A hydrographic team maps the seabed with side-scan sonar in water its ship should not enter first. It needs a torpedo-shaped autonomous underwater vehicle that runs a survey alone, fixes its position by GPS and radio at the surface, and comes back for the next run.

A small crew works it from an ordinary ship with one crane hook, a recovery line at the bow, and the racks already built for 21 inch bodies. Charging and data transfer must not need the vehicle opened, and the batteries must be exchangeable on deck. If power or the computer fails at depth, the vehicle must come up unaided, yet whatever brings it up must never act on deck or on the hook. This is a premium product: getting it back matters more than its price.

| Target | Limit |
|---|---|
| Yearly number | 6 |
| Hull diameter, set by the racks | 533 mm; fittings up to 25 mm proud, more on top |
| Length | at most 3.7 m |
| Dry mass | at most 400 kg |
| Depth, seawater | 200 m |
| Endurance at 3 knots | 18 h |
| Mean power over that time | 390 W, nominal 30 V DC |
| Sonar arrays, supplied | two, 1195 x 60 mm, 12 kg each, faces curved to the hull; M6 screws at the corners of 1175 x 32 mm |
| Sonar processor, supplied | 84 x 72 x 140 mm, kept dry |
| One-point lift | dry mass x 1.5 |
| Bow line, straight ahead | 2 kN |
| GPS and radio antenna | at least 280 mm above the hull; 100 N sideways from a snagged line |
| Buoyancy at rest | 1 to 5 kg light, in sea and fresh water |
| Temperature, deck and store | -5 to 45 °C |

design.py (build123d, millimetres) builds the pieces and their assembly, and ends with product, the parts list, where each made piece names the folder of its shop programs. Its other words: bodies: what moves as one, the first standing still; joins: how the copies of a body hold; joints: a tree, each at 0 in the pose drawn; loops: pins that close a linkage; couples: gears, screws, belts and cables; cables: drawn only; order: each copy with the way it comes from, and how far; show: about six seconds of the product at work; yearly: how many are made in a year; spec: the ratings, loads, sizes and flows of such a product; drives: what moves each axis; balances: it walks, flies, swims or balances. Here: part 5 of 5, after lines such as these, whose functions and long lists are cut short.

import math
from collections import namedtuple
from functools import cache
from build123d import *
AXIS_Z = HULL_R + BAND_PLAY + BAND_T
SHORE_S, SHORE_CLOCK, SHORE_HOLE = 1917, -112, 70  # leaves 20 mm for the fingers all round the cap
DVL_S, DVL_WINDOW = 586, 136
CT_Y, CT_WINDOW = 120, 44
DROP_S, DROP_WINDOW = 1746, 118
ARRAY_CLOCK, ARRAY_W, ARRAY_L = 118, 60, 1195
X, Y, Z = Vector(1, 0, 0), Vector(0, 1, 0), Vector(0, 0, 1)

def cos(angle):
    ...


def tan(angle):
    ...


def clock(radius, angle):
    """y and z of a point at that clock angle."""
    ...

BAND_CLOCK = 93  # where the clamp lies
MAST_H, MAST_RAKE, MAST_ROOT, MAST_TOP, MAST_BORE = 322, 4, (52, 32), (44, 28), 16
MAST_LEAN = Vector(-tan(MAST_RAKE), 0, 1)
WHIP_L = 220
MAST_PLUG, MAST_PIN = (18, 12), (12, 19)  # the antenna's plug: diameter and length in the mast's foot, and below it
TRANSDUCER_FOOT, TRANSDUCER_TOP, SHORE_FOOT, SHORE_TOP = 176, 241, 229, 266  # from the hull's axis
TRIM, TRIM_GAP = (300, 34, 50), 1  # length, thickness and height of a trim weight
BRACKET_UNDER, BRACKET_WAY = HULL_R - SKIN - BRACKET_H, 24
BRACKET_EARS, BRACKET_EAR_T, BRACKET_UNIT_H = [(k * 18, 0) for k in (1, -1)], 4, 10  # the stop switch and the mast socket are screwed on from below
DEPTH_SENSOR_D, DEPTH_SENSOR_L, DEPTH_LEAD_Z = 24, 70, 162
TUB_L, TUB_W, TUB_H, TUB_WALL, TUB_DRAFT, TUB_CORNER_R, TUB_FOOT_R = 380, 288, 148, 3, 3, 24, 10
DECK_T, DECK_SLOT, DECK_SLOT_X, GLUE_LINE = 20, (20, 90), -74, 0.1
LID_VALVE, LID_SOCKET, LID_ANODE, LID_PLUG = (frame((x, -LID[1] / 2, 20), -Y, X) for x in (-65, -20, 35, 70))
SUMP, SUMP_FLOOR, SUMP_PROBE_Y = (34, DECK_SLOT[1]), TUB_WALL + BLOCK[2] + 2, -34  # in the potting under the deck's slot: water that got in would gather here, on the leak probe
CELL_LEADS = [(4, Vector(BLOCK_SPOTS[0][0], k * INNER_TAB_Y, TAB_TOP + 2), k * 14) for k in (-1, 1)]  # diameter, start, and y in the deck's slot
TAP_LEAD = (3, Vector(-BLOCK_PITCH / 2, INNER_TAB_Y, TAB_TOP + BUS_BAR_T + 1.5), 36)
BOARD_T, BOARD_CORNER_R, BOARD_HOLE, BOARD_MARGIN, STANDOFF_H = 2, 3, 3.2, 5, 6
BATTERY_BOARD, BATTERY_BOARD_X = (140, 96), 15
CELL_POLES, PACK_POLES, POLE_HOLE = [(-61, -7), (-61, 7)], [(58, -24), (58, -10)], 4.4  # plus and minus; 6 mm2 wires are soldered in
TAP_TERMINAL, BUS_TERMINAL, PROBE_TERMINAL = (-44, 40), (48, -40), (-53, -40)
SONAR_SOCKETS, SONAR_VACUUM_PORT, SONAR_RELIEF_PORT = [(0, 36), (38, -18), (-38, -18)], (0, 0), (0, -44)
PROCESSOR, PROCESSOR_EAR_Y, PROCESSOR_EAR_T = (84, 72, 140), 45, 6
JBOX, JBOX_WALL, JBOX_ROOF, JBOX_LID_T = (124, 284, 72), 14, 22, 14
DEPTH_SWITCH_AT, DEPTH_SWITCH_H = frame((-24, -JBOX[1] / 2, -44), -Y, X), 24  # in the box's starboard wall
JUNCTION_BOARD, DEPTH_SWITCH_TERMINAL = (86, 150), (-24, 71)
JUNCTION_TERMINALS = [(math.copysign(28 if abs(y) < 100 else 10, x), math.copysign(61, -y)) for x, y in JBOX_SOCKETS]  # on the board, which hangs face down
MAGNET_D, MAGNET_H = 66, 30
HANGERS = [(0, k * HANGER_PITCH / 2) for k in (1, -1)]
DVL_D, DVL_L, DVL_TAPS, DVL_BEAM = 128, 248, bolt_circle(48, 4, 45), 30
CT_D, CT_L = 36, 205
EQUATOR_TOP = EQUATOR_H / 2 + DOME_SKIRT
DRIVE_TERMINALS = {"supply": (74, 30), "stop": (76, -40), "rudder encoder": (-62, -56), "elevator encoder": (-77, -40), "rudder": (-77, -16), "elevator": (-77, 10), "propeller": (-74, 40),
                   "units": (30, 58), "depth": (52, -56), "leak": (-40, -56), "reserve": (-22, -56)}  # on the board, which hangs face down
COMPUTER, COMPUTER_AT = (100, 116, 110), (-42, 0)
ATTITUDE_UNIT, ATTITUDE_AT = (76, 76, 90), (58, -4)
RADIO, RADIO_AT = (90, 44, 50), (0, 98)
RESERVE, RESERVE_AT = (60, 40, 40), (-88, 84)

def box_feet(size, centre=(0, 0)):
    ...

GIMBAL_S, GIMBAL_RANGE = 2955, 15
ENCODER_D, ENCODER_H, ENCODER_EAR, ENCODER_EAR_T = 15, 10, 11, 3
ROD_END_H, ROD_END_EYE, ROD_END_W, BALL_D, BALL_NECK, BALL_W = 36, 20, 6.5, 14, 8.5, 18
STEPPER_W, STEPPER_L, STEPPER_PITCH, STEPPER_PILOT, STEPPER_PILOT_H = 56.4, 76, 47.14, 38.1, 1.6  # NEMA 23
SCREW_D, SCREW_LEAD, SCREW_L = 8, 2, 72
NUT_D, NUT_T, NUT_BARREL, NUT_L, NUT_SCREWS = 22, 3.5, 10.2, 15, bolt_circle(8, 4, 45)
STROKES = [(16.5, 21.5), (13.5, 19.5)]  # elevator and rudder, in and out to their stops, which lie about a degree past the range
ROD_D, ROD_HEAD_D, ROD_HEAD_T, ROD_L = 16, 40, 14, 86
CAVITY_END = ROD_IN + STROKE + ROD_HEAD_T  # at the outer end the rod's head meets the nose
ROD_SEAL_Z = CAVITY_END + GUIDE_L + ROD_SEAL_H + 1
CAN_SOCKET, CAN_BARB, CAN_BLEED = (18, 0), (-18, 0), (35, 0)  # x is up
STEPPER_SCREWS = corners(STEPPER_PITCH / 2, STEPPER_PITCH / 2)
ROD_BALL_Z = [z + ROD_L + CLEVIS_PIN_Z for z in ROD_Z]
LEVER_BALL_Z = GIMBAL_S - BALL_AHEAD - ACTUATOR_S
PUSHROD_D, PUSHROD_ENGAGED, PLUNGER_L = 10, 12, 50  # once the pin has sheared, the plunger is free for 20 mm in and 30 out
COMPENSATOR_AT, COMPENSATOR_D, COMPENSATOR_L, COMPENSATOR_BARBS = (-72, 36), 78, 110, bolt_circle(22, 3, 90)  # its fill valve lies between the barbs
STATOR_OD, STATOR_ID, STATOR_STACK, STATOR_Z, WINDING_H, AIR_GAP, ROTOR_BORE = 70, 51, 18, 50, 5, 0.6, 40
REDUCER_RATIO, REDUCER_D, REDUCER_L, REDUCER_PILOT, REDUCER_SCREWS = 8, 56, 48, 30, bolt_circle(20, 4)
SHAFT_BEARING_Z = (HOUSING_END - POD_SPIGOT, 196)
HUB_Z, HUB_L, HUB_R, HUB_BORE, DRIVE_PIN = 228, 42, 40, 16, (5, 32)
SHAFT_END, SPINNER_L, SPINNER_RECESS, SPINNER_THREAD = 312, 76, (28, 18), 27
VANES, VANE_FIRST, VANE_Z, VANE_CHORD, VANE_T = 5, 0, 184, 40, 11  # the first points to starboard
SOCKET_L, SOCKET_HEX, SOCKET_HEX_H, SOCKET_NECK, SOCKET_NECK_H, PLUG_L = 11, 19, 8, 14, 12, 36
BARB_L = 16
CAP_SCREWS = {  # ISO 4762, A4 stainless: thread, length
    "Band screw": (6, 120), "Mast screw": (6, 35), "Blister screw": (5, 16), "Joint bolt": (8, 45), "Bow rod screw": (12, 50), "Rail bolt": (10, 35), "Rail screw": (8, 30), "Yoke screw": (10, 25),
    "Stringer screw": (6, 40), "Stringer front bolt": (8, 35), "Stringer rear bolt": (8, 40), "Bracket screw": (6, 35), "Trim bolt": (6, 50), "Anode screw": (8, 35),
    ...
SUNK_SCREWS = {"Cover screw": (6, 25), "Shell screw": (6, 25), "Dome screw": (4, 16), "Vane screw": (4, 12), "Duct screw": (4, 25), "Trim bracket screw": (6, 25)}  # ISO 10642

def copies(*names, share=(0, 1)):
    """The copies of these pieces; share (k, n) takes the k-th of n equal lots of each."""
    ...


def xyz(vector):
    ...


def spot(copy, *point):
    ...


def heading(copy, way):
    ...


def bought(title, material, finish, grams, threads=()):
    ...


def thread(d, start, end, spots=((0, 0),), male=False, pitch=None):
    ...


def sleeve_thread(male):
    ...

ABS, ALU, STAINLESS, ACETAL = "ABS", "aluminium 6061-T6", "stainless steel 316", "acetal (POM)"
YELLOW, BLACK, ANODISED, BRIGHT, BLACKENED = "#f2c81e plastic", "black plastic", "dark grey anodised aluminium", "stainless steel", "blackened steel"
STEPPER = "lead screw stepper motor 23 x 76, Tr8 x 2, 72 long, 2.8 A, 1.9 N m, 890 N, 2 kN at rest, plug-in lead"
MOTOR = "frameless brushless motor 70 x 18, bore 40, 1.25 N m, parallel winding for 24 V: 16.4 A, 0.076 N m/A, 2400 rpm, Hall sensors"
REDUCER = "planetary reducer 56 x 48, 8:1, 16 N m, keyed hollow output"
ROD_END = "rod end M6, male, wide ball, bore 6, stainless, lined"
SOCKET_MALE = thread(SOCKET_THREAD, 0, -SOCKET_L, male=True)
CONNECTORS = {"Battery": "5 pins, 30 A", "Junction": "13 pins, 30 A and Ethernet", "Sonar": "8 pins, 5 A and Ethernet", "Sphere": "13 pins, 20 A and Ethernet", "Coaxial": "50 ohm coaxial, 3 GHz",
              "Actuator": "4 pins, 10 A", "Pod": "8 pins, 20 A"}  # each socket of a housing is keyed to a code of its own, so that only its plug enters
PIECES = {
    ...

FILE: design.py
    "Cell block": bought("lithium polymer cell block, 24 cells, 3.7 V 123 Ah, with thermistor and fused sense lead", "lithium polymer cells", "aluminium", 3100),
    "Potting": bought("two-part polyurethane potting compound", "polyurethane", "#b8742a plastic", 2850),
    **{f"{board} standoff": bought("brass board pillar M3, male-female, 6 high", "brass", "brass", 1.4, thread(3, 0, -6, male=True) + thread(3, STANDOFF_H, 1))
       for board in ("Battery", "Junction", "Drive")},
    **{name: bought("port plug 1/2-20 UNF with O-ring, stainless", STAINLESS, BRIGHT, 17, SOCKET_MALE) for name in ("Battery oil plug", "Junction oil plug", "Vacuum plug")},
    **{f"{housing} socket": bought(f"wet-mate bulkhead connector 1/2-20 UNF with O-ring, keyed, {pins}", STAINLESS, BRIGHT, 35, SOCKET_MALE + sleeve_thread(True)) for housing, pins in CONNECTORS.items()},
    **{f"{housing} plug": bought(f"wet-mate cable plug with locking sleeve, {pins}", ACETAL, "#b02020 plastic", 18, sleeve_thread(False)) for housing, pins in CONNECTORS.items()},
    "Doppler log": bought("Doppler velocity log 1200 kHz, 20 to 36 V, 8 W", "aluminium", "#c8402a plastic", 5500, thread(6, 0, -14, DVL_TAPS)),
    "Water sensor": bought("conductivity and temperature sensor, 9 to 36 V, 0.5 W", "titanium grade 2", "titanium", 500, thread(8, 0, -18)),
    "Beacon": bought("acoustic locating beacon with its own cells", "aluminium", YELLOW, 1000, thread(8, 0, -18)),
    "Depth sensor": bought("submersible pressure sensor 30 bar, 9 to 36 V, 0.2 W", STAINLESS, BLACKENED, 180),
    "Sonar array": bought("side-scan sonar array 455 kHz, 1195 long, potted on a steel back", "polyurethane", YELLOW, 12000),
    "Sonar processor": bought("side-scan sonar processor with data store, Ethernet, leak probe and plug-in leads, 20 to 36 V, 60 W", "aluminium", "aluminium", 1300),
    "Release magnet": bought("submersible permanent holding magnet 66 x 30, 1200 N without current, release coil 12 V 6 W, with a spring pin that pushes the load off", "steel", "zinc steel", 700,
                             thread(6, 0, -14, HANGERS)),
    "Depth switch": bought("sealed bulkhead pressure switch 1/2-20 UNF with O-ring and lead, closes at 1.5 bar absolute, proof 60 bar, 36 V 2 A, stainless", STAINLESS, BRIGHT, 55, SOCKET_MALE),
    "Computer": bought("PC/104 vehicle computer with power card, Ethernet and acoustic modem card, 9 to 36 V 18 W", "aluminium", "aluminium", 1200, thread(4, 0, 10, box_feet(COMPUTER))),
    "Attitude unit": bought("attitude and heading reference unit, 12 V 4 W", "aluminium", "#c8a040 paint", 750, thread(4, 0, 10, box_feet(ATTITUDE_UNIT))),
    "Radio set": bought("GPS receiver and radio modem with diplexer and standby input, 12 V 5 W", "aluminium", "black paint", 280, thread(4, 0, 10, box_feet(RADIO))),
    "Reserve battery": bought("lithium-ion standby pack in a plastic case, with protection, thermistor, charger and two leads, 11.1 V 2 Ah", "plastic", BLACK, 160, thread(4, 0, 10, box_feet(RESERVE))),
    "Driver pad": bought("self-adhesive silicone thermal gap pad 24 x 50 x 6, 5 W/m K", "silicone rubber", "#8090a0 rubber", 20),
    "Leak probe": bought("self-adhesive leak probe with lead", "plastic", "white plastic", 1),
    "Pivot bush": bought("flanged plain bush 12 x 14 x 12, flange 20, plastic", "plastic", "#d8c860 plastic", 0.94),
    "Encoder": bought("potted magnetic absolute encoder, 12 bit, 5 V 15 mA", "epoxy", BLACK, 6),
    "Rod end": bought(ROD_END, STAINLESS, BRIGHT, 14, thread(6, -ROD_END_EYE / 2 - 3, -ROD_END_H, male=True)),
    "Rod end ball": bought(ROD_END, STAINLESS, BRIGHT, 9),
    "Stepper": bought(STEPPER, "laminated steel", "black paint", 1000, thread(4, 0, -10, STEPPER_SCREWS)),
    "Stepper spindle": bought(STEPPER, "stainless steel 304", BRIGHT, 53, thread(SCREW_D, 3, SCREW_L, male=True, pitch=SCREW_LEAD)),
    "Spindle nut": bought(STEPPER, "brass", "brass", 14, thread(SCREW_D, -NUT_T - 1.5, NUT_L - NUT_T - 1.5, pitch=SCREW_LEAD)),
    "Rod seal": bought("U-cup rod seal for a 16 rod in a 24 bore, NBR", "rubber NBR", "black rubber", 1.3),
    "Compensator": bought("spring-loaded oil compensator with relief valve, 0.2 l, 0.5 bar", ACETAL, BLACK, 600,
                          thread(6, 0, -14, HANGERS) + thread(5, -COMPENSATOR_L, 8 - COMPENSATOR_L, COMPENSATOR_BARBS) + thread(8, -COMPENSATOR_L, 11 - COMPENSATOR_L)),
    "Hose barb": bought("hose barb fitting M5, hose 4 mm, straight, stainless", STAINLESS, BRIGHT, 3, thread(5, 0, -5, male=True)),
    "Stator": bought(MOTOR, "laminated steel", "copper", 273), "Rotor": bought(MOTOR, "steel", "steel", 112),
    "Reducer case": bought(REDUCER, "steel", "steel", 480, thread(4, 0, 11, REDUCER_SCREWS)), "Reducer sun": bought(REDUCER, "steel", "steel", 30), "Reducer carrier": bought(REDUCER, "steel", "steel", 240),
    "Shaft key": bought("parallel key DIN6885 A 5 x 5 x 16, steel C45", "steel C45", "steel", 2.9),
    "Shaft seal": bought("rotary shaft seal 20 x 35 x 7, type A, nbr", "rubber", "black rubber", 10),
}
PIECES["Propeller shaft"]["threads"] = thread(12, HUB_Z + HUB_L - 1, SHAFT_END, male=True)
PIECES["Spinner"]["threads"] = thread(12, SPINNER_RECESS[1], SPINNER_RECESS[1] + SPINNER_THREAD)

AXES = ("elevator", "rudder")
BODIES = {
    "hull": [],
    "gimbal": ["Gimbal ring-1", "Pivot pin-1", "Pivot pin-2", "Pivot bush-3", "Pivot bush-4", "Encoder magnet-1", "Encoder-2", "Encoder screw-3", "Encoder screw-4", "Pin keeper-2", "Keeper screw-2", "Rod end ball-2",
               "Button anode-4", "Button screw-4", *copies("Clevis", "Clevis screw", "Clevis bolt", "Clevis nut", share=(2, 3))],
    "pod": ["Pivot pin-3", "Pivot pin-4", "Encoder magnet-2", "Rod end ball-4", "Hose barb-3", "Bleed screw-3", "Bleed screw-4", "Button anode-5", "Button screw-5", *copies(
        "Pod head", "Motor housing", "Bearing housing", "Pod O-ring", "Head screw", "Flange screw", "Stator", "Rotor bearing outer", "Reducer case", "Reducer screw", "Shaft bearing outer",
        "Bearing retainer", "Retainer screw", "Shaft seal", "Cowl", "Cowl screw", "Vane", "Vane insert", "Vane screw", "Duct", "Duct screw",
        "Tiller", "Tiller screw", "Tiller bolt", "Tiller nut", "Pod socket", "Pod plug")],
    "propeller": copies("Propeller shaft", "Shaft key", "Shaft bearing inner", "Reducer carrier", "Bearing shim", "Hub shim", "Hub", "Drive pin", "Blade", "Blade screw", "Hub washer", "Hub nut", "Spinner"),
    "rotor": copies("Rotor shaft", "Rotor", "Rotor bearing inner", "Reducer sun"),
    "safing pin": copies("Safing pin"),
}
JOINTS = [
    {"name": "elevator", "type": "hinge", "on": "hull", "moves": "gimbal", "at": spot("Gimbal ring-1", 0, 0, 0), "axis": [0, 1, 0], "range": [-GIMBAL_RANGE, GIMBAL_RANGE]},
    {"name": "rudder", "type": "hinge", "on": "gimbal", "moves": "pod", "at": spot("Gimbal ring-1", 0, 0, 0), "axis": [0, 0, 1], "range": [-GIMBAL_RANGE, GIMBAL_RANGE]},
    {"name": "propeller", "type": "hinge", "on": "pod", "moves": "propeller", "at": spot("Pod head-1", 0, 0, SHAFT_BEARING_Z[1]), "axis": [-1, 0, 0]},
    {"name": "motor", "type": "hinge", "on": "pod", "moves": "rotor", "at": spot("Pod head-1", 0, 0, STATOR_Z), "axis": [-1, 0, 0]},
    {"name": "safing pin", "type": "slide", "on": "hull", "moves": "safing pin", "at": spot("Safing pin-1", 0, 0, 0), "axis": [0, 1, 0], "range": [0, 260], "loose": True},
]
COUPLES = [{"follows": "motor", "drive": "propeller", "ratio": REDUCER_RATIO, "between": ["Reducer sun-1", "Reducer carrier-1"], "unit": True}]
LOOPS = []
for k, (axis, lever) in enumerate(zip(AXES, ("gimbal", "pod"))):
    BODIES[f"{axis} spindle"] = copies("Stepper spindle", share=(k, 2))
    BODIES[f"{axis} rod"] = [f"Rod end ball-{2 * k + 1}", *copies("Actuator rod", "Head guide", "Spindle nut", "Nut screw", share=(k, 2)),
                             *copies("Clevis", "Clevis screw", "Clevis bolt", "Clevis nut", share=(k, 3))]
    BODIES[f"{axis} pushrod"] = copies("Pushrod", "Pushrod sleeve", "Shear pin", "Pushrod anode", "Collar screw", "Rod end", "Jam nut", share=(k, 2))
    can = f"Actuator can-{k + 1}"
    JOINTS += [
        {"name": f"{axis} stroke", "type": "slide", "on": "hull", "moves": f"{axis} rod", "at": spot(can, 0, 0, CAVITY_END), "axis": [-1, 0, 0], "range": [-STROKES[k][0], STROKES[k][1]]},
        {"name": f"{axis} spindle", "type": "hinge", "on": "hull", "moves": f"{axis} spindle", "at": spot(can, 0, 0, 0), "axis": [1, 0, 0]},
        {"name": f"{axis} link", "type": "ball", "on": f"{axis} rod", "moves": f"{axis} pushrod", "at": spot(can, 0, 0, ROD_BALL_Z[k]), "axis": [1, 0, 0], "range": [-8, 8]},
    ]
    LOOPS.append({"type": "ball", "between": [f"{axis} pushrod", lever], "at": spot(can, 0, 0, LEVER_BALL_Z), "axis": heading(f"Pushrod-{k + 1}", X)})
    COUPLES.append({"follows": f"{axis} spindle", "drive": f"{axis} stroke", "ratio": 360 / SCREW_LEAD, "between": [f"Stepper spindle-{k + 1}", f"Spindle nut-{k + 1}"], "unit": True})
BODIES["rudder rod"] += copies("Stop washer")


def pairs(first, second, kind):
    """Joins each copy of the more numerous piece to the one of the other that it sits on."""
    a, b = copies(first), copies(second)
    return [[copy, b[i * len(b) // len(a)], kind] for i, copy in enumerate(a)]


BUS_BAR_BLOCKS = ((0, 1), (1, 2), (2, 3), (4, 5), (5, 6), (6, 7), (3, 7))
JOINS = [
    *pairs("Band lug", "Band", "weld"), *pairs("Band", "Mid cover", "clamp"),  # each band springs open to go on, and its screw draws it tight on the fairings
    *pairs("Yoke shoe", "Lift yoke", "weld"), *pairs("Yoke cheek", "Lift yoke", "weld"),  # TIG, in a jig
    *pairs("Shell tongue", "Mid shell", "glue"), *pairs("Driver pad", "Chassis", "glue"), *[[f"Leak probe-{i + 1}", seat, "glue"] for i, seat in enumerate(("Dome-1", "Potting-1", "Potting-2"))],
    *pairs("Head guide", "Actuator rod", "press"), ["Stop washer-1", "Actuator rod-2", "glue"], *pairs("Shear pin", "Pushrod sleeve", "press"),
    *pairs("Cable grommet", "Bulkhead", "glue"), *pairs("Bow fairlead", "Nose fairing", "glue"),
    *pairs("Antenna", "Mast", "glue"), *pairs("Mast plug", "Mast", "glue"), *pairs("Depth sensor", "Nose foam", "glue"),
    *pairs("Joint dowel", "Mid ring", "press"), *pairs("Arm dowel", "Yoke arm", "press"), *pairs("Key pin", "Motor plate", "press"), *pairs("Rod guide", "Actuator nose", "press"),
    *pairs("Cell block", "Potting", "glue"), *pairs("Potting", "Battery tub", "glue"), *pairs("Battery deck", "Battery tub", "glue"), *pairs("Strap pad", "Battery strap", "glue"),
    *[[f"Bus bar-{7 * pack + bar + 1}", f"Cell block-{8 * pack + block + 1}", "solder"] for pack in (0, 1) for bar, blocks in enumerate(BUS_BAR_BLOCKS) for block in blocks],
    *pairs("Blister insert", "Blister", "press"), *pairs("Vane insert", "Vane", "press"), *pairs("Deck insert", "Battery deck", "press"),  # the knurled inserts are melted in
    *pairs("Drop weight", "Release magnet", "magnet"),
    *[[f"Pivot bush-{i + 1}", seat, "press"] for i, seat in enumerate(("Yoke arm-1", "Yoke arm-2", "Gimbal ring-1", "Gimbal ring-1"))],
    *[[f"Pivot pin-{i + 1}", seat, "press"] for i, seat in enumerate(("Gimbal ring-1", "Gimbal ring-1", "Pod head-1", "Pod head-1"))],
    ["Encoder magnet-1", "Pivot pin-1", "glue"], ["Encoder magnet-2", "Pivot pin-3", "glue"],  # the epoxy also covers them against the sea
    *pairs("Stator", "Motor housing", "glue"), *pairs("Rotor", "Rotor shaft", "glue"), *pairs("Reducer sun", "Rotor shaft", "glue"), *pairs("Shaft seal", "Bearing housing", "press"),
    *pairs("Rotor bearing inner", "Rotor shaft", "press"), *pairs("Shaft bearing inner", "Propeller shaft", "press"),
]


def put(items, way=Z, travel=None):
    """Steps that bring copies in along a way given in their own axes; those that come the same way share a step."""
    steps = {}
    for copy in copies(items) if isinstance(items, str) else items:
        steps.setdefault(tuple(heading(copy, way)), []).append(copy)
    name = next(iter(steps.values()))[0].rsplit("-", 1)[0]
    travel = travel or {**CAP_SCREWS, **SUNK_SCREWS}.get(name, (0, 20))[1] + 3
    return [{"put": lot, "from": list(way), "travel": travel} for way, lot in steps.items()]


def bring(items, way, travel):
    """One step along a way given in the vehicle's axes."""
    return [{"put": items.split(", "), "from": xyz(way), "travel": travel}]


def group(name, first, *steps):
    return [{"group": name, "steps": [{"put": [first]}, *sum(steps, [])]}]


def battery(k):
    """The socket goes into the lid first; its leads are long enough to be soldered to the board, still switched off, with the lid standing beside it."""
    own, n = (lambda name: copies(name, share=(k, 2))), k + 1
    return [*group(f"lid {n}", f"Battery lid-{n}", put(own("Battery socket")), put(own("Battery oil plug")), put([f"Relief valve-{n}"]), put([f"Button anode-{n}"]), put([f"Button screw-{n}"]),
                   put(own("Battery O-ring"), -Z)),
            *group(f"deck {n}", f"Battery deck-{n}", put(own("Deck insert"))),
            *group(f"battery {n}", f"Battery tub-{n}", put(own("Cell block"), Z, TUB_H + 15), put(own("Bus bar")), [{"put": own("Potting"), "in_place": "poured"}], put([f"Leak probe-{n + 1}"], Z, 30),
                   bring(f"@deck {n}", Z, 23), *[put(own(name)) for name in ("Battery standoff", "Battery board", "Battery board screw")], bring(f"@lid {n}", Z, 40),
                   *[put(own(name)) for name in ("Battery lid screw", "Battery bladder", "Bladder screw", "Battery eye")])]


def actuator(k):
    """The socket goes into the can first; its lead reaches out of the mouth, and plugs into the stepper as that goes in."""
    own, n = (lambda *names: copies(*names, share=(k, 2))), k + 1
    return [*group(f"rod {n}", f"Actuator rod-{n}", put(own("Head guide"), -Z), put("Stop washer", Z, ROD_L) if k else [], put(own("Spindle nut"), -Z), put(own("Nut screw"))),
            *group(f"drive {n}", f"Motor plate-{n}", put(own("Key pin")), put(own("Stepper", "Stepper spindle"), -Z, SCREW_L + 5), put(own("Stepper screw")), bring(f"@rod {n}", -X, SCREW_L)),
            *group(f"nose {n}", f"Actuator nose-{n}", put(own("Rod seal"), Z, ROD_SEAL_Z), put(own("Rod guide"), -Z, ROD_SEAL_Z), put(own("Actuator O-ring"), -Z)),
            *group(f"actuator {n}", f"Actuator can-{n}", put(own("Actuator socket")), put([f"Hose barb-{n}"]), put([f"Bleed screw-{n}"]), bring(f"@drive {n}", -X, 120), bring(f"@nose {n}", -X, 130),
                   put(own("Can screw")), put([f"Clevis-{n}"]), put([f"Clevis screw-{n}"])),
            *group(f"pushrod {n}", f"Pushrod sleeve-{n}", put(own("Pushrod"), Z, PLUNGER_L), put(own("Shear pin")), put(own("Pushrod anode"), Z, PLUNGER_L), put(own("Collar screw")), put(own("Jam nut")),
                   *[bring(f"Rod end-{i}, Rod end ball-{i}", heading(f"Rod end-{i}", Z), 23) for i in (2 * n - 1, 2 * n)])]


def shelf(n, unit):
    return group(f"shelf {n}", f"Socket bracket-{n}", put(unit, -Z), put(copies("Foot screw", share=(n - 1, 2))))

def bearing(name, number, way):
    return put([f"{name} inner-{number}", f"{name} outer-{number}"], way, 130)


ORDER = [
    *battery(0), *battery(1),
    *group("chassis", "Chassis-1", bring("Computer-1, Attitude unit-1, Radio set-1, Reserve battery-1", Z, 20), put("Unit screw"), put("Drive standoff"), put("Driver pad"), put("Drive board"),
           put("Drive board screw")),
    *group("lower dome", "Dome-1", put(["Leak probe-1"])),
    *group("sphere", "Equator ring-1", put("Sphere socket"), put("Coaxial socket"), put(["Vacuum plug-1", "Relief valve-3"]),
           bring("Dome O-ring-1", -Z, 20), bring("Dome O-ring-2", Z, 20), bring("@chassis", Z, 30), put("Chassis screw"),
           bring("@lower dome", -Z, 150), put(["Dome-2"], -Z, 150), put("Dome screw")),
    *group("front cap", "Sonar front cap-1", put(["Sonar O-ring-1"], -Z), put("Sonar processor"), put("Processor screw"), put(["Button anode-3"]), put(["Button screw-3"])),
    *group("rear cap", "Sonar rear cap-1", put(["Sonar O-ring-2"], -Z), put("Sonar socket"), put(["Vacuum plug-2", "Relief valve-4"])),
    *group("sonar", "Sonar tube-1", bring("@front cap", X, 170), bring("@rear cap", -X, 30), put("Sonar cap screw")),
    *group("junction", "Junction box-1", put("Junction socket"), put("Depth switch"), put("Junction standoff", Z, 50), put("Junction board", Z, 50), put("Junction board screw", Z, 50), put("Junction gasket"),
           put("Junction lid"), put("Junction lid screw"), put("Junction oil plug"), bring("Saddle-1", Z, 20), put(copies("Hanger screw", share=(0, 2)))),
    *group("release", "Release magnet-1", bring("Release saddle-1", Z, 20), put(copies("Hanger screw", share=(1, 2)))),
    *group("sensors", "Sensor plate-1", put("Doppler log", -Z), put("Log screw"), put("Water sensor", -Z), put("Beacon", -Z), put("Sensor screw")),
    *[step for k in range(4) for step in group(f"strap {k + 1}", f"Battery strap-{k + 1}", put([f"Strap pad-{k + 1}"], -Z))],
    *actuator(0), *actuator(1),
    *group("shaft", "Propeller shaft-1", bearing("Shaft bearing", 1, -Z), put("Bearing shim", Z, 130), bearing("Shaft bearing", 2, Z), put("Shaft key")),
    *group("shaft unit", "Bearing housing-1", put("Shaft seal", Z, 90), bring("@shaft", X, 170), put("Bearing retainer", -Z, 40), put("Retainer screw"), put(["Pod O-ring-2"], -Z, 50)),
    *group("rotor", "Rotor shaft-1", put("Rotor", Z, 70), bearing("Rotor bearing", 1, -Z), bearing("Rotor bearing", 2, Z)),
    *group("head", "Pod head-1", put(["Pod O-ring-1"]), put("Pod socket"), put(["Hose barb-3"]), put(["Bleed screw-3", "Bleed screw-4"]), put(["Button anode-5"]), put(["Button screw-5"])),
    *group("pod", "Motor housing-1", bring("Reducer case-1, Reducer sun-1, Reducer carrier-1", -X, 80), put("Reducer screw", Z, 90), put("Stator", -Z, 70), bring("@rotor", X, 100),
           bring("@head", X, 30), put("Head screw"), bring("@shaft unit", -X, 60), put("Flange screw")),
    *group("gimbal", "Gimbal ring-1", put(["Pivot bush-3", "Pivot bush-4"], Z, 14), bring("@pod", -X, 70), put(["Pivot pin-3", "Pivot pin-4"], Z, 30), put(["Encoder magnet-2"]),
           put(["Encoder-2"]), put(["Encoder screw-3", "Encoder screw-4"]), put(["Pin keeper-2"]), put(["Keeper screw-2"]), bring("Tiller-1", X, 30), put("Tiller screw"), put(["Clevis-3"]), put(["Clevis screw-3"]),
           put(["Button anode-4"]), put(["Button screw-4"]), bring("@pushrod 2", Y, 30), put("Tiller bolt"), put("Tiller nut")),
    *shelf(1, "Shore socket"), *shelf(2, "Modem transducer"),
    *group("mast bracket", "Mast bracket-1", bring("Stop switch-1, Mast socket-1", -Z, 50), put("Switch screw")),
    *[step for n in (1, 2) for step in group(f"arm {n}", f"Yoke arm-{n}", put([f"Arm dowel-{n}"], -Z), put([f"Pivot bush-{n}"]))],
    *[step for n in range(1, VANES + 1) for step in group(f"vane {n}", f"Vane-{n}", put([f"Vane insert-{n}"]))],
    *group("propeller", "Hub-1", put("Blade", X, 30), put("Blade screw")),
    *group("thruster", "Bulkhead-1", bring("@arm 1", -X, 20), bring("@arm 2", -X, 20), put("Arm screw"), put("Cable grommet", Z, 25), put(copies("Anode", share=(0, 3))), put(copies("Anode screw", share=(0, 3))),
           bring("@shelf 2", X, 20), put(copies("Shelf screw", share=(1, 2))), put("Compensator", -Z), put("Compensator screw"), put("Fill valve"),
           put(["Hose barb-4", "Hose barb-5", "Hose barb-6"]), bring("@actuator 1", X, 150), bring("@actuator 2", X, 150), put("Can bolt"), bring("@gimbal", -X, 100),
           put(["Pivot pin-1", "Pivot pin-2"], Z, 30), put(["Encoder magnet-1"]), put(["Encoder-1"]), put(["Encoder screw-1", "Encoder screw-2"]), put(["Pin keeper-1"]), put(["Keeper screw-1"]), put("Pod plug"),
           bring("@pushrod 1", -Z, 80), put("Clevis bolt"), put("Clevis nut"),
           put("Cowl", Z, 260), put("Cowl screw"), *[bring(f"@vane {n}", heading(f"Vane-{n}", X), 30) for n in range(1, VANES + 1)], put("Vane screw"), put("Duct", Z, 140), put("Duct screw"),
           put("Hub shim", Z, 90), put("Drive pin", Z, 40), bring("@propeller", -X, 80),
           put("Hub washer", Z, 40), put("Hub nut", Z, 40), put("Spinner", Z, 40)),
    *group("tail ring", "Tail ring-1", bring("@shelf 1", -X, 20), put(copies("Shelf screw", share=(0, 2)))),
    *group("tail", "Stringer-3", bring("Front tail frame-1, Middle tail frame-1, Rear tail frame-1", -Vector(heading("Stringer-3", Y)), 40),
           bring("Tail foam-2, Stern foam-2", -Vector(heading("Stringer-3", Y)), 400), put(["Stringer-1", "Stringer-2", "Stringer-4"], Y, 80), put("Stringer screw"), bring("@sphere", Z, 330), put("Ear screw"),
           put("Sphere plug"), put("Coaxial plug"), bring("@tail ring", X, 80),
           put("Stringer front bolt"), bring("@mast bracket", Z, 60), put("Bracket screw"), bring("@thruster", -X, 200), put("Stringer rear bolt"), put("Actuator plug")),
    *group("nose", "Nose ring-1", put("Nose foam"), put("Bow rod", -Z, 110), put("Bow rod screw"), put("Depth sensor", Z, 90)),
    *group("nose fairing", "Nose fairing-1", put("Bow fairlead", X, 50)),
    *group("blister", "Blister-1", put("Blister insert")),
    *group("tail cover", "Tail cover-1", bring("@blister", Z, 20), put("Blister screw")),
    *group("mast", "Mast-1", put("Antenna", MAST_LEAN.normalized(), WHIP_L + 10), put("Mast plug", -Z)),
    *group("lift yoke", "Lift yoke-1", put("Yoke shoe"), put("Yoke cheek")),
    *group("mid shell", "Mid shell-1", put("Shell tongue", -Z, 10)),
    *[step for n in (1, 2) for step in group(f"band {n}", f"Band-{n}", put([f"Band lug-{2 * n - 1}", f"Band lug-{2 * n}"], X))],
    {"put": ["Port rail-1"]},
    *bring(", ".join(copies("Cradle")), -Y, 40), *put("Barrel nut", X), *put("Trim bracket", X), *put("Trim bracket screw"),
    *bring("@junction", -Y, 40), *bring("@release", -Y, 40), *put(copies("Rail screw", share=(0, 2))),
    *put("Starboard rail", Z, 40), *put(copies("Rail screw", share=(1, 2))), *put("Mid ring", -Z), *put("Rail bolt"), *put("Joint dowel", -Z, 30),
    *put(copies("Anode")[2:]), *put(copies("Anode screw")[2:]),
    *put("Junction plug", Z, 350), *bring("@sonar", Z, 300), *put("Saddle clamp", Y, 300), *put("Clamp screw"), *put("Sonar plug", Z, 15), *bring("@lift yoke", Z, 300), *put("Yoke screw"),
    *bring("@nose", X, 40), *bring("@tail", -X, 60), *put("Joint bolt"),
    *put(["Trim weight-1", "Trim weight-2"], Z, 500), {"put": ["Trim weight-3"], "path": [[0, 0, 100], [TRIM[1], 0, 0], [0, 0, 400]]}, *put("Trim bolt"),  # the aftmost passes ahead of the lift yoke
    *bring("@sensors", Z, 300), *put("Plate screw"),
    *bring("@battery 1", Z, 300), *bring("@battery 2", Z, 300), *put("Battery plug", Z, 15),
    *[step for k in range(4) for step in bring(f"@strap {k + 1}", Z, 130)], *put("Strap screw"), *put("Lift eye", Z, 60),
    *put(copies("End foam", "Bay foam", "Yoke foam", "Sonar foam", "Sphere foam") + ["Tail foam-1", "Stern foam-1"], Y, 250), *put("Flank foam", -Y, 250), *put("Keel foam", -Y, 100),
    *bring("@mid shell", -Z, 280), *bring("Tail shell-1", -Z, 280), *put("Shell screw"), *put("Sonar array", Z, 60), *put("Array screw", Z, 50),
    *bring("Mid cover-1", Z, 280), *bring("@tail cover", Z, 280), *put("Cover screw"),
    *bring("@nose fairing", X, 340), *put("Bow eye", Z, 40),
    *bring("@band 1", X, 400), {**bring("@band 2", -X, 1500)[0], "turn": {"at": spot("Band-2", 0, 0, 0), "axis": xyz(X), "angle": -BAND_CLOCK}},  # its gap passes the stop switch
    *put("Band screw"), *put("Band nut"),
    *bring("@mast", Z, 30), *put("Mast washer"), *put("Mast screw"), *put("Drop weight", -Z, 130), *put("Safing pin", Z, 260),
]


def at(s, y, z):
    return Vector(-s, y, z + AXIS_Z)


def path(copy, *points):
    """Points given in a copy's own coordinates."""
    return [Vector(spot(copy, *point)) for point in points]


def plug(copy, run):
    """From a plug's tail straight on."""
    return path(copy, (0, 0, SOCKET_HEX_H + PLUG_L), (0, 0, SOCKET_HEX_H + PLUG_L + run))


def pins(copy, run):
    """From a socket's inner end straight on."""
    return path(copy, (0, 0, -SOCKET_L), (0, 0, -SOCKET_L - run))


def barb(number, run):
    return path(f"Hose barb-{number}", (0, 0, BARB_L), (0, 0, BARB_L + run))


def pad(board, point, rise):
    """From a terminal on a board straight up."""
    return path(board, (*point, BOARD_T), (*point, BOARD_T + rise))


def cable(d, start, way, end, finish="black rubber", bodies=("hull", "hull")):
    """Runs straight between its points and round each with a radius of 3.2 diameters; the points of its end ride on the second body."""
    points, owners = [*start, *way, *end[::-1]], [bodies[0]] * (len(start) + len(way)) + [bodies[1]] * len(end)
    runs = [(b - a).normalized() for a, b in zip(points, points[1:])]
    through = [(owners[0], points[0], runs[0])]
    for owner, corner, before, after in zip(owners[1:], points[1:], runs, runs[1:]):
        back = max(3.2 * d * tan(before.get_angle(after) / 2), 2)
        through += [(owner, corner - before * back, before), (owner, corner + after * back, after)]
    through.append((owners[-1], points[-1], runs[-1]))
    return {"d": d, "finish": finish, "through": [[owner, xyz(point), xyz(run)] for owner, point, run in through]}


def battery_leads(n):
    tub, board = f"Battery tub-{n}", f"Battery board-{n}"
    over = TUB_H + DECK_T + STANDOFF_H + BOARD_T + 15
    from_cells = lambda d, start, y, end, colour: cable(d, path(tub, start, (DECK_SLOT_X, y, start.Z)), path(tub, (DECK_SLOT_X, y, over)), pad(board, end, 15), colour)
    poles = [from_cells(*wire, pole, colour) for wire, pole, colour in zip(CELL_LEADS, CELL_POLES, ("red rubber", "black rubber"))]
    # The nine cell taps, each with a 1 A fusible link at its tab, and the thermistors' leads fan out from this harness in the tub; the branches are left out
    taps = from_cells(*TAP_LEAD, TAP_TERMINAL, "white rubber")
    probe = cable(2, path(f"Leak probe-{n + 1}", (0, 0, 0)), path(tub, (DECK_SLOT_X, SUMP_PROBE_Y, over)), pad(board, PROBE_TERMINAL, 15), "white rubber")
    rise = LID_SOCKET.position.Z - STANDOFF_H - BOARD_T
    lead = lambda d, x, drop, end, colour: cable(d, path(f"Battery socket-{n}", (x, -drop, -SOCKET_L)), path(board, (LID_SOCKET.position.X - BATTERY_BOARD_X + x, end[1], BOARD_T + rise - drop)),
                                                 pad(board, end, rise - drop), colour)
    return [*poles, taps, probe, lead(2, 0, 4, BUS_TERMINAL, "white rubber"), lead(3.5, 2.5, 0, PACK_POLES[0], "red rubber"), lead(3.5, -2.5, 0, PACK_POLES[1], "black rubber")]


def sphere_lead(d, socket, terminal):
    return cable(d, pins(f"Sphere socket-{socket}", 50), [], pad("Drive board-1", DRIVE_TERMINALS[terminal], EQUATOR_TOP - STANDOFF_H - BOARD_T))


def through_window(d, start, window, end):
    """Up through one of the chassis' windows to the side of a unit."""
    return cable(d, start, path("Chassis-1", (*window, -25), (*window, end[2])), path("Chassis-1", end))


HOSE = "clear"
BATTERY_RISE = plug("Battery plug-1", 0)[0].Z - plug("Junction plug-1", 0)[0].Z
STEPPER_LOOP = [(*point, -STEPPER_L - 10.5) for point in (CAN_SOCKET, (CAN_SOCKET[0], 22), (-20, 22), (-20, -20), (12, -20))]
# Batteries, junction box, both actuators and the pod are filled with oil, which carries their heat to the walls; the oil is not drawn
# Batteries and junction box are filled under vacuum through their plugs. The tail's oil is pumped in at the fill valve until it runs clear at each bleed screw, and then on until the compensator is half full.
# Supply: two batteries, 24 to 33.6 V, 30 A each, fused and switched in their plus leads on their own boards, and joined through fuses and ideal diodes on the junction board.
#   At "off" and after a cut-out each battery's board shuts its own supply off and draws under 20 microamps; turning the stop switch on, or the charger, wakes it.
#   Junction board, fused branches: sphere 20 A, sonar 5 A, Doppler log 2 A, water sensor and release magnet 1 A each. Commands share these cables (RS-485).
#   Shore socket, on junction plug 8: 20 A to charge both batteries and feed the vehicle, through diodes that leave its pins dead; Ethernet to the computer and to the sonar's data store.
#   Drive board: motor rail 30 V 15 A behind the stop relay, which closes only once a second relay has charged the rail through 50 ohm (0.7 A, 0.3 s); fused 30 V for the computer and the depth sensor (sphere plug 2);
#   12 V 3 A for gate drivers, relays, attitude unit, radio and antenna; 5 V 0.2 A for logic, Hall sensors and encoders. The reserve battery keeps GPS, radio and strobe going for two days of short bursts when the supply has failed.
# Release magnet, on junction plug 6: 0.5 A for a second, from the batteries or, when they have failed, from the reserve battery through sphere plug 1. Both feeds pass the depth switch, which closes 5 m down.
# Propeller motor: three-phase bridge, 12 A all day and 17 A for two seconds, with three Hall inputs; sphere plug 8 to the pod plug.
# Elevator and rudder steppers: one driver each, 2.8 A while it steps and half of that at rest; sphere plugs 7 and 6 to the actuator plugs. No motor has a brake: the lead screws lock themselves.
# Elevator and rudder encoders: analogue inputs of the controller; sphere plugs 5 and 4. An axis that does not follow its stepper ends the dive, and so does a wet leak probe in sphere or battery.
# Stop switch, on sphere plug 3: "off" opens the wire that lets the batteries switch on; "on" closes it; "run" also feeds the coils of both relays, and so the motor rail.
#   The gate drivers' supply and the stepper drivers' enable hang on "run" too, so that a stuck contact leaves no drive live.
# Antenna: the coaxial plug, to the radio set. Modem transducer: sphere plug 9 to the computer. Arrays: sonar plugs 2 and 3 to the processor. The beacon has its own cells.
CABLES = [
    cable(10, plug("Battery plug-1", 47), path("Battery plug-1", (-575, 0, SOCKET_HEX_H + PLUG_L + 47)), plug("Junction plug-1", BATTERY_RISE)),
    cable(10, plug("Battery plug-2", 37), [], plug("Junction plug-4", BATTERY_RISE)),
    cable(7, [at(DVL_S, -DVL_D / 2, -45)], [at(DVL_S, -182, -45), at(DVL_S, -182, 22), at(1480, -182, 22)], plug("Junction plug-2", 96)),
    cable(6, [at(DVL_S, CT_Y + CT_D / 2, -45)], [at(DVL_S, 182, -45), at(DVL_S, 182, 22), at(1480, 182, 22)], plug("Junction plug-3", 96)),
    cable(5, path("Depth sensor-1", (0, 0, -DEPTH_SENSOR_L), (0, 0, -DEPTH_SENSOR_L - 25)), [at(370, 0, DEPTH_LEAD_Z), at(370, 0, 33), at(470, 160, 33), at(1800, 160, 33)], plug("Sphere plug-2", 18)),
    cable(10, plug("Junction plug-8", 86), [at(1720, 165, 12), at(1790, 165, 12), at(1850, *clock(SHORE_FOOT - 64, SHORE_CLOCK))], path("Shore socket-1", (0, 0, 0), (0, 0, 64))),
    cable(10, plug("Junction plug-5", 86), [at(1725, -138, 12), at(1765, -138, 12)], plug("Sphere plug-1", 42)),
    cable(7, plug("Junction plug-7", 104), [at(1720, 136, 30), at(1847, 136, 30)], plug("Sonar plug-1", 24)),
    cable(5, plug("Junction plug-6", 22), [at(1694, -90, -52), at(1694, -70, -133), at(1694, 0, -133)], [at(DROP_S - MAGNET_D / 2, 0, -133)]),
    *[cable(7, plug(f"Sonar plug-{n + 1}", 24), [at(1847, side * 110, -100)], path(f"Sonar array-{n}", (-ARRAY_L / 2, 0, 20), (-ARRAY_L / 2 - 92, 0, 20))) for n, side in ((1, -1), (2, 1))],
    cable(6, plug("Coaxial plug-1", 22), [at(1824, 96, 140), at(1850, 40, 198)], path("Mast socket-1", (0, 0, -BRACKET_UNIT_H), (0, 0, -32))),
    cable(4, path("Mast plug-1", (0, 0, MAST_PLUG[1])), [], path("Mast-1", MAST_LEAN * (MAST_H - WHIP_L * cos(MAST_RAKE)))),
    cable(4, plug("Sphere plug-3", 20), [at(1865, 130, 150), at(1945, 50, 225)], path("Stop switch-1", (0, BRACKET_WAY / 2 + 1, -5), (0, 50, -5))),
    cable(7, plug("Sphere plug-6", 35), [], plug("Actuator plug-2", 40)),
    cable(7, plug("Sphere plug-7", 30), [at(2412, -25, -15)], plug("Actuator plug-1", 28)),
    cable(9, plug("Sphere plug-8", 40), [at(2415, -70, 22), at(2480, -20, 96), at(2715, -20, 96), at(2785, -20, 128)], plug("Pod plug-1", 35), bodies=("hull", "pod")),
    cable(4, plug("Sphere plug-5", 30), [at(2420, 90, 20), at(2480, 6, 98), at(2700, 6, 98), at(2800, 100, 50)], path("Encoder-1", (-6.5, -3.75, 7), (-30, -17.3, 7))),
    cable(4, plug("Sphere plug-4", 20), [at(2425, 120, 25), at(2490, 6, 114), at(2700, 6, 114), at(2790, 45, 120)], path("Encoder-2", (0, -ENCODER_D / 2, 6), (0, -45, 6)), bodies=("hull", "gimbal")),
    cable(5, plug("Sphere plug-9", 20), [at(2422, -125, 22), at(2450, -4, 131)], path("Modem transducer-1", (0, 0, 0), (0, 0, 45))),
    # Oil hoses from the compensator
    cable(6, barb(4, 24), [at(2497, -24, 116), at(2700, -24, 116), at(2780, -100, 60)], barb(3, 60), HOSE, ("hull", "pod")),
    cable(6, barb(5, 58), [], barb(2, 24), HOSE),
    cable(6, barb(6, 58), [], barb(1, 24), HOSE),
    # Inside the housings
    *battery_leads(1), *battery_leads(2),
    *[cable(3.5, pins(f"Junction socket-{n + 1}", JBOX_ROOF + STANDOFF_H + BOARD_T - SOCKET_L + rise), [], pad("Junction board-1", terminal, rise)) for n, terminal in enumerate(JUNCTION_TERMINALS) for rise in [29 if abs(terminal[0]) > 20 else 36]],
    cable(2.5, pins("Depth switch-1", 0)[:1], [], pad("Junction board-1", DEPTH_SWITCH_TERMINAL, -DEPTH_SWITCH_AT.position.Z - JBOX_ROOF - STANDOFF_H - BOARD_T), "white rubber"),
    *[cable(2, path(f"Junction socket-{n}", (x, y, -SOCKET_L), (x, y, -depth)), [], path("Junction socket-8", (x, -y, -SOCKET_L), (x, -y, -depth)), "white rubber")
      for n, x, y, depth in ((5, -4, 0, 50), (7, 0, 4, 32))],  # the Ethernet pairs of sphere and sonar
    *[cable(2.5, pins(f"Sonar socket-{n}", 29), [], path("Sonar processor-1", (0.6 * x, -0.6 * y, PROCESSOR[2]), (0.6 * x, -0.6 * y, PROCESSOR[2] + 12)))
      for n, (x, y) in zip((3, 1, 2), SONAR_SOCKETS)],  # each crosses over, so that the rear cap can be held off to plug it in
    sphere_lead(5, 1, "supply"), sphere_lead(3, 2, "depth"), sphere_lead(2.5, 3, "stop"), sphere_lead(3, 4, "rudder encoder"), sphere_lead(3, 5, "elevator encoder"),
    sphere_lead(4, 6, "rudder"), sphere_lead(4, 7, "elevator"), sphere_lead(5, 8, "propeller"),
    cable(3, pins("Coaxial socket-1", 50), path("Chassis-1", (126, 8, -EQUATOR_TOP), (126, 8, 25), (80, RADIO_AT[1], 25)), path("Chassis-1", (RADIO[0] / 2, RADIO_AT[1], 25))),
    cable(2.5, path("Sphere socket-1", (4, 0, -SOCKET_L), (4, 0, -SOCKET_L - 50)), path("Chassis-1", (126, -8, 4 - EQUATOR_TOP), (126, -8, 102)), path("Chassis-1", (COMPUTER_AT[0] + COMPUTER[0] / 2, -8, 102)), "white rubber"),
    cable(3, path("Reserve battery-1", (RESERVE[0] / 2, 6, 22)), [], path("Radio set-1", (-RADIO[0] / 2, RESERVE_AT[1] + 6 - RADIO_AT[1], 22))),
    cable(3, pad("Drive board-1", DRIVE_TERMINALS["reserve"], 22), path("Chassis-1", (-90, 80, -30), (-134, 10, -30), (-134, 10, 22), (-108, 40, 22)), path("Chassis-1", (-108, RESERVE_AT[1] - RESERVE[1] / 2, 22))),
    cable(2, pad("Drive board-1", DRIVE_TERMINALS["leak"], 80), path("Equator ring-1", (-90, -40, -110), (60, -70, -130)), path("Leak probe-1", (0, 0, 0), (0, 0, 45)), "white rubber"),
    through_window(3, pins("Sphere socket-9", 50), (-126, -10), (COMPUTER_AT[0] - COMPUTER[0] / 2, -10, 30)),
    *[cable(3, pad("Drive board-1", (DRIVE_TERMINALS["units"][0] + x, DRIVE_TERMINALS["units"][1]), 22), path("Chassis-1", (x, -130, -30), (x, -130, end[2]), *detour), path("Chassis-1", end))
      for x, detour, end in ((-8, [], (-8, -COMPUTER[1] / 2, 30)), (8, [(50, -70, 30)], (50, ATTITUDE_AT[1] - ATTITUDE_UNIT[1] / 2, 30)), (0, [(14, -70, 45)], (14, RADIO_AT[1] - RADIO[1] / 2, 45)))],
    *[cable(3, pins(f"Actuator socket-{n}", 0)[:1], path(f"Stepper-{n}", *STEPPER_LOOP), path(f"Stepper-{n}", (*STEPPER_LOOP[-1][:2], -STEPPER_L))) for n in (1, 2)],
    cable(5, pins("Pod socket-1", 38), [], path("Stator-1", (21, 21, -WINDING_H)), bodies=("pod", "pod")),
]

product = {
    "name": "Bluefin-21 survey vehicle",
    "yearly": 6,
    "pieces": PIECES,
    "bodies": BODIES,
    "joins": JOINS,
    "joints": JOINTS,
    "loops": LOOPS,
    "couples": COUPLES,
    "drives": [
        # At the weak ends of the range the levers are 48 and 36 mm: 890 N, less 15 % for friction, leave 36 and 27 N m. At 3 knots the duct pushes back with 20 to 24 N m there
        {"joint": "elevator", "by": ["Stepper-1", "Stepper spindle-1"], "rated": 30, "peak": 30, "speed": 14, "brake": False},
        {"joint": "rudder", "by": ["Stepper-2", "Stepper spindle-2"], "rated": 25, "peak": 25, "speed": 15, "brake": False},
        # 12 and 17 A through 8:1; 425 rpm at 29.6 V. At 3 knots the propeller takes 4 N m at 300 rpm and pushes 57 N
        {"joint": "propeller", "by": ["Stator-1", "Rotor-1"], "rated": 6.8, "peak": 9.6, "speed": 2550, "brake": False},
    ],
    "balances": True,  # it swims; on deck it lies in a cradle, and from its lift eye it hangs about 20 degrees nose down and drains forward
    "cables": CABLES,
    "order": ORDER,
    "show": [
        # The control program holds the duct's whole swing to 15 degrees in any direction
        {"move": {"propeller": 864, "elevator": -GIMBAL_RANGE, "rudder": 0}, "seconds": 1.32, "steady": True},
        {"move": {"propeller": 1728, "elevator": 0, "rudder": GIMBAL_RANGE}, "seconds": 1.32, "steady": True},
        {"move": {"propeller": 2592, "elevator": GIMBAL_RANGE, "rudder": 0}, "seconds": 1.32, "steady": True},
        {"move": {"propeller": 3456, "elevator": 0, "rudder": -GIMBAL_RANGE}, "seconds": 1.32, "steady": True},
        {"move": {"propeller": 4320, "elevator": 0, "rudder": 0}, "seconds": 1.32, "steady": True},
    ],
    "spec": {"grams": 360000, "size": [3300, None, None], "volts": 30, "watts": 390, "run_hours": 18,
             "loads": [{"joint": "elevator", "newton_metres": 30}, {"joint": "rudder", "newton_metres": 25}, {"joint": "propeller", "newton_metres": 9.6}]},
}
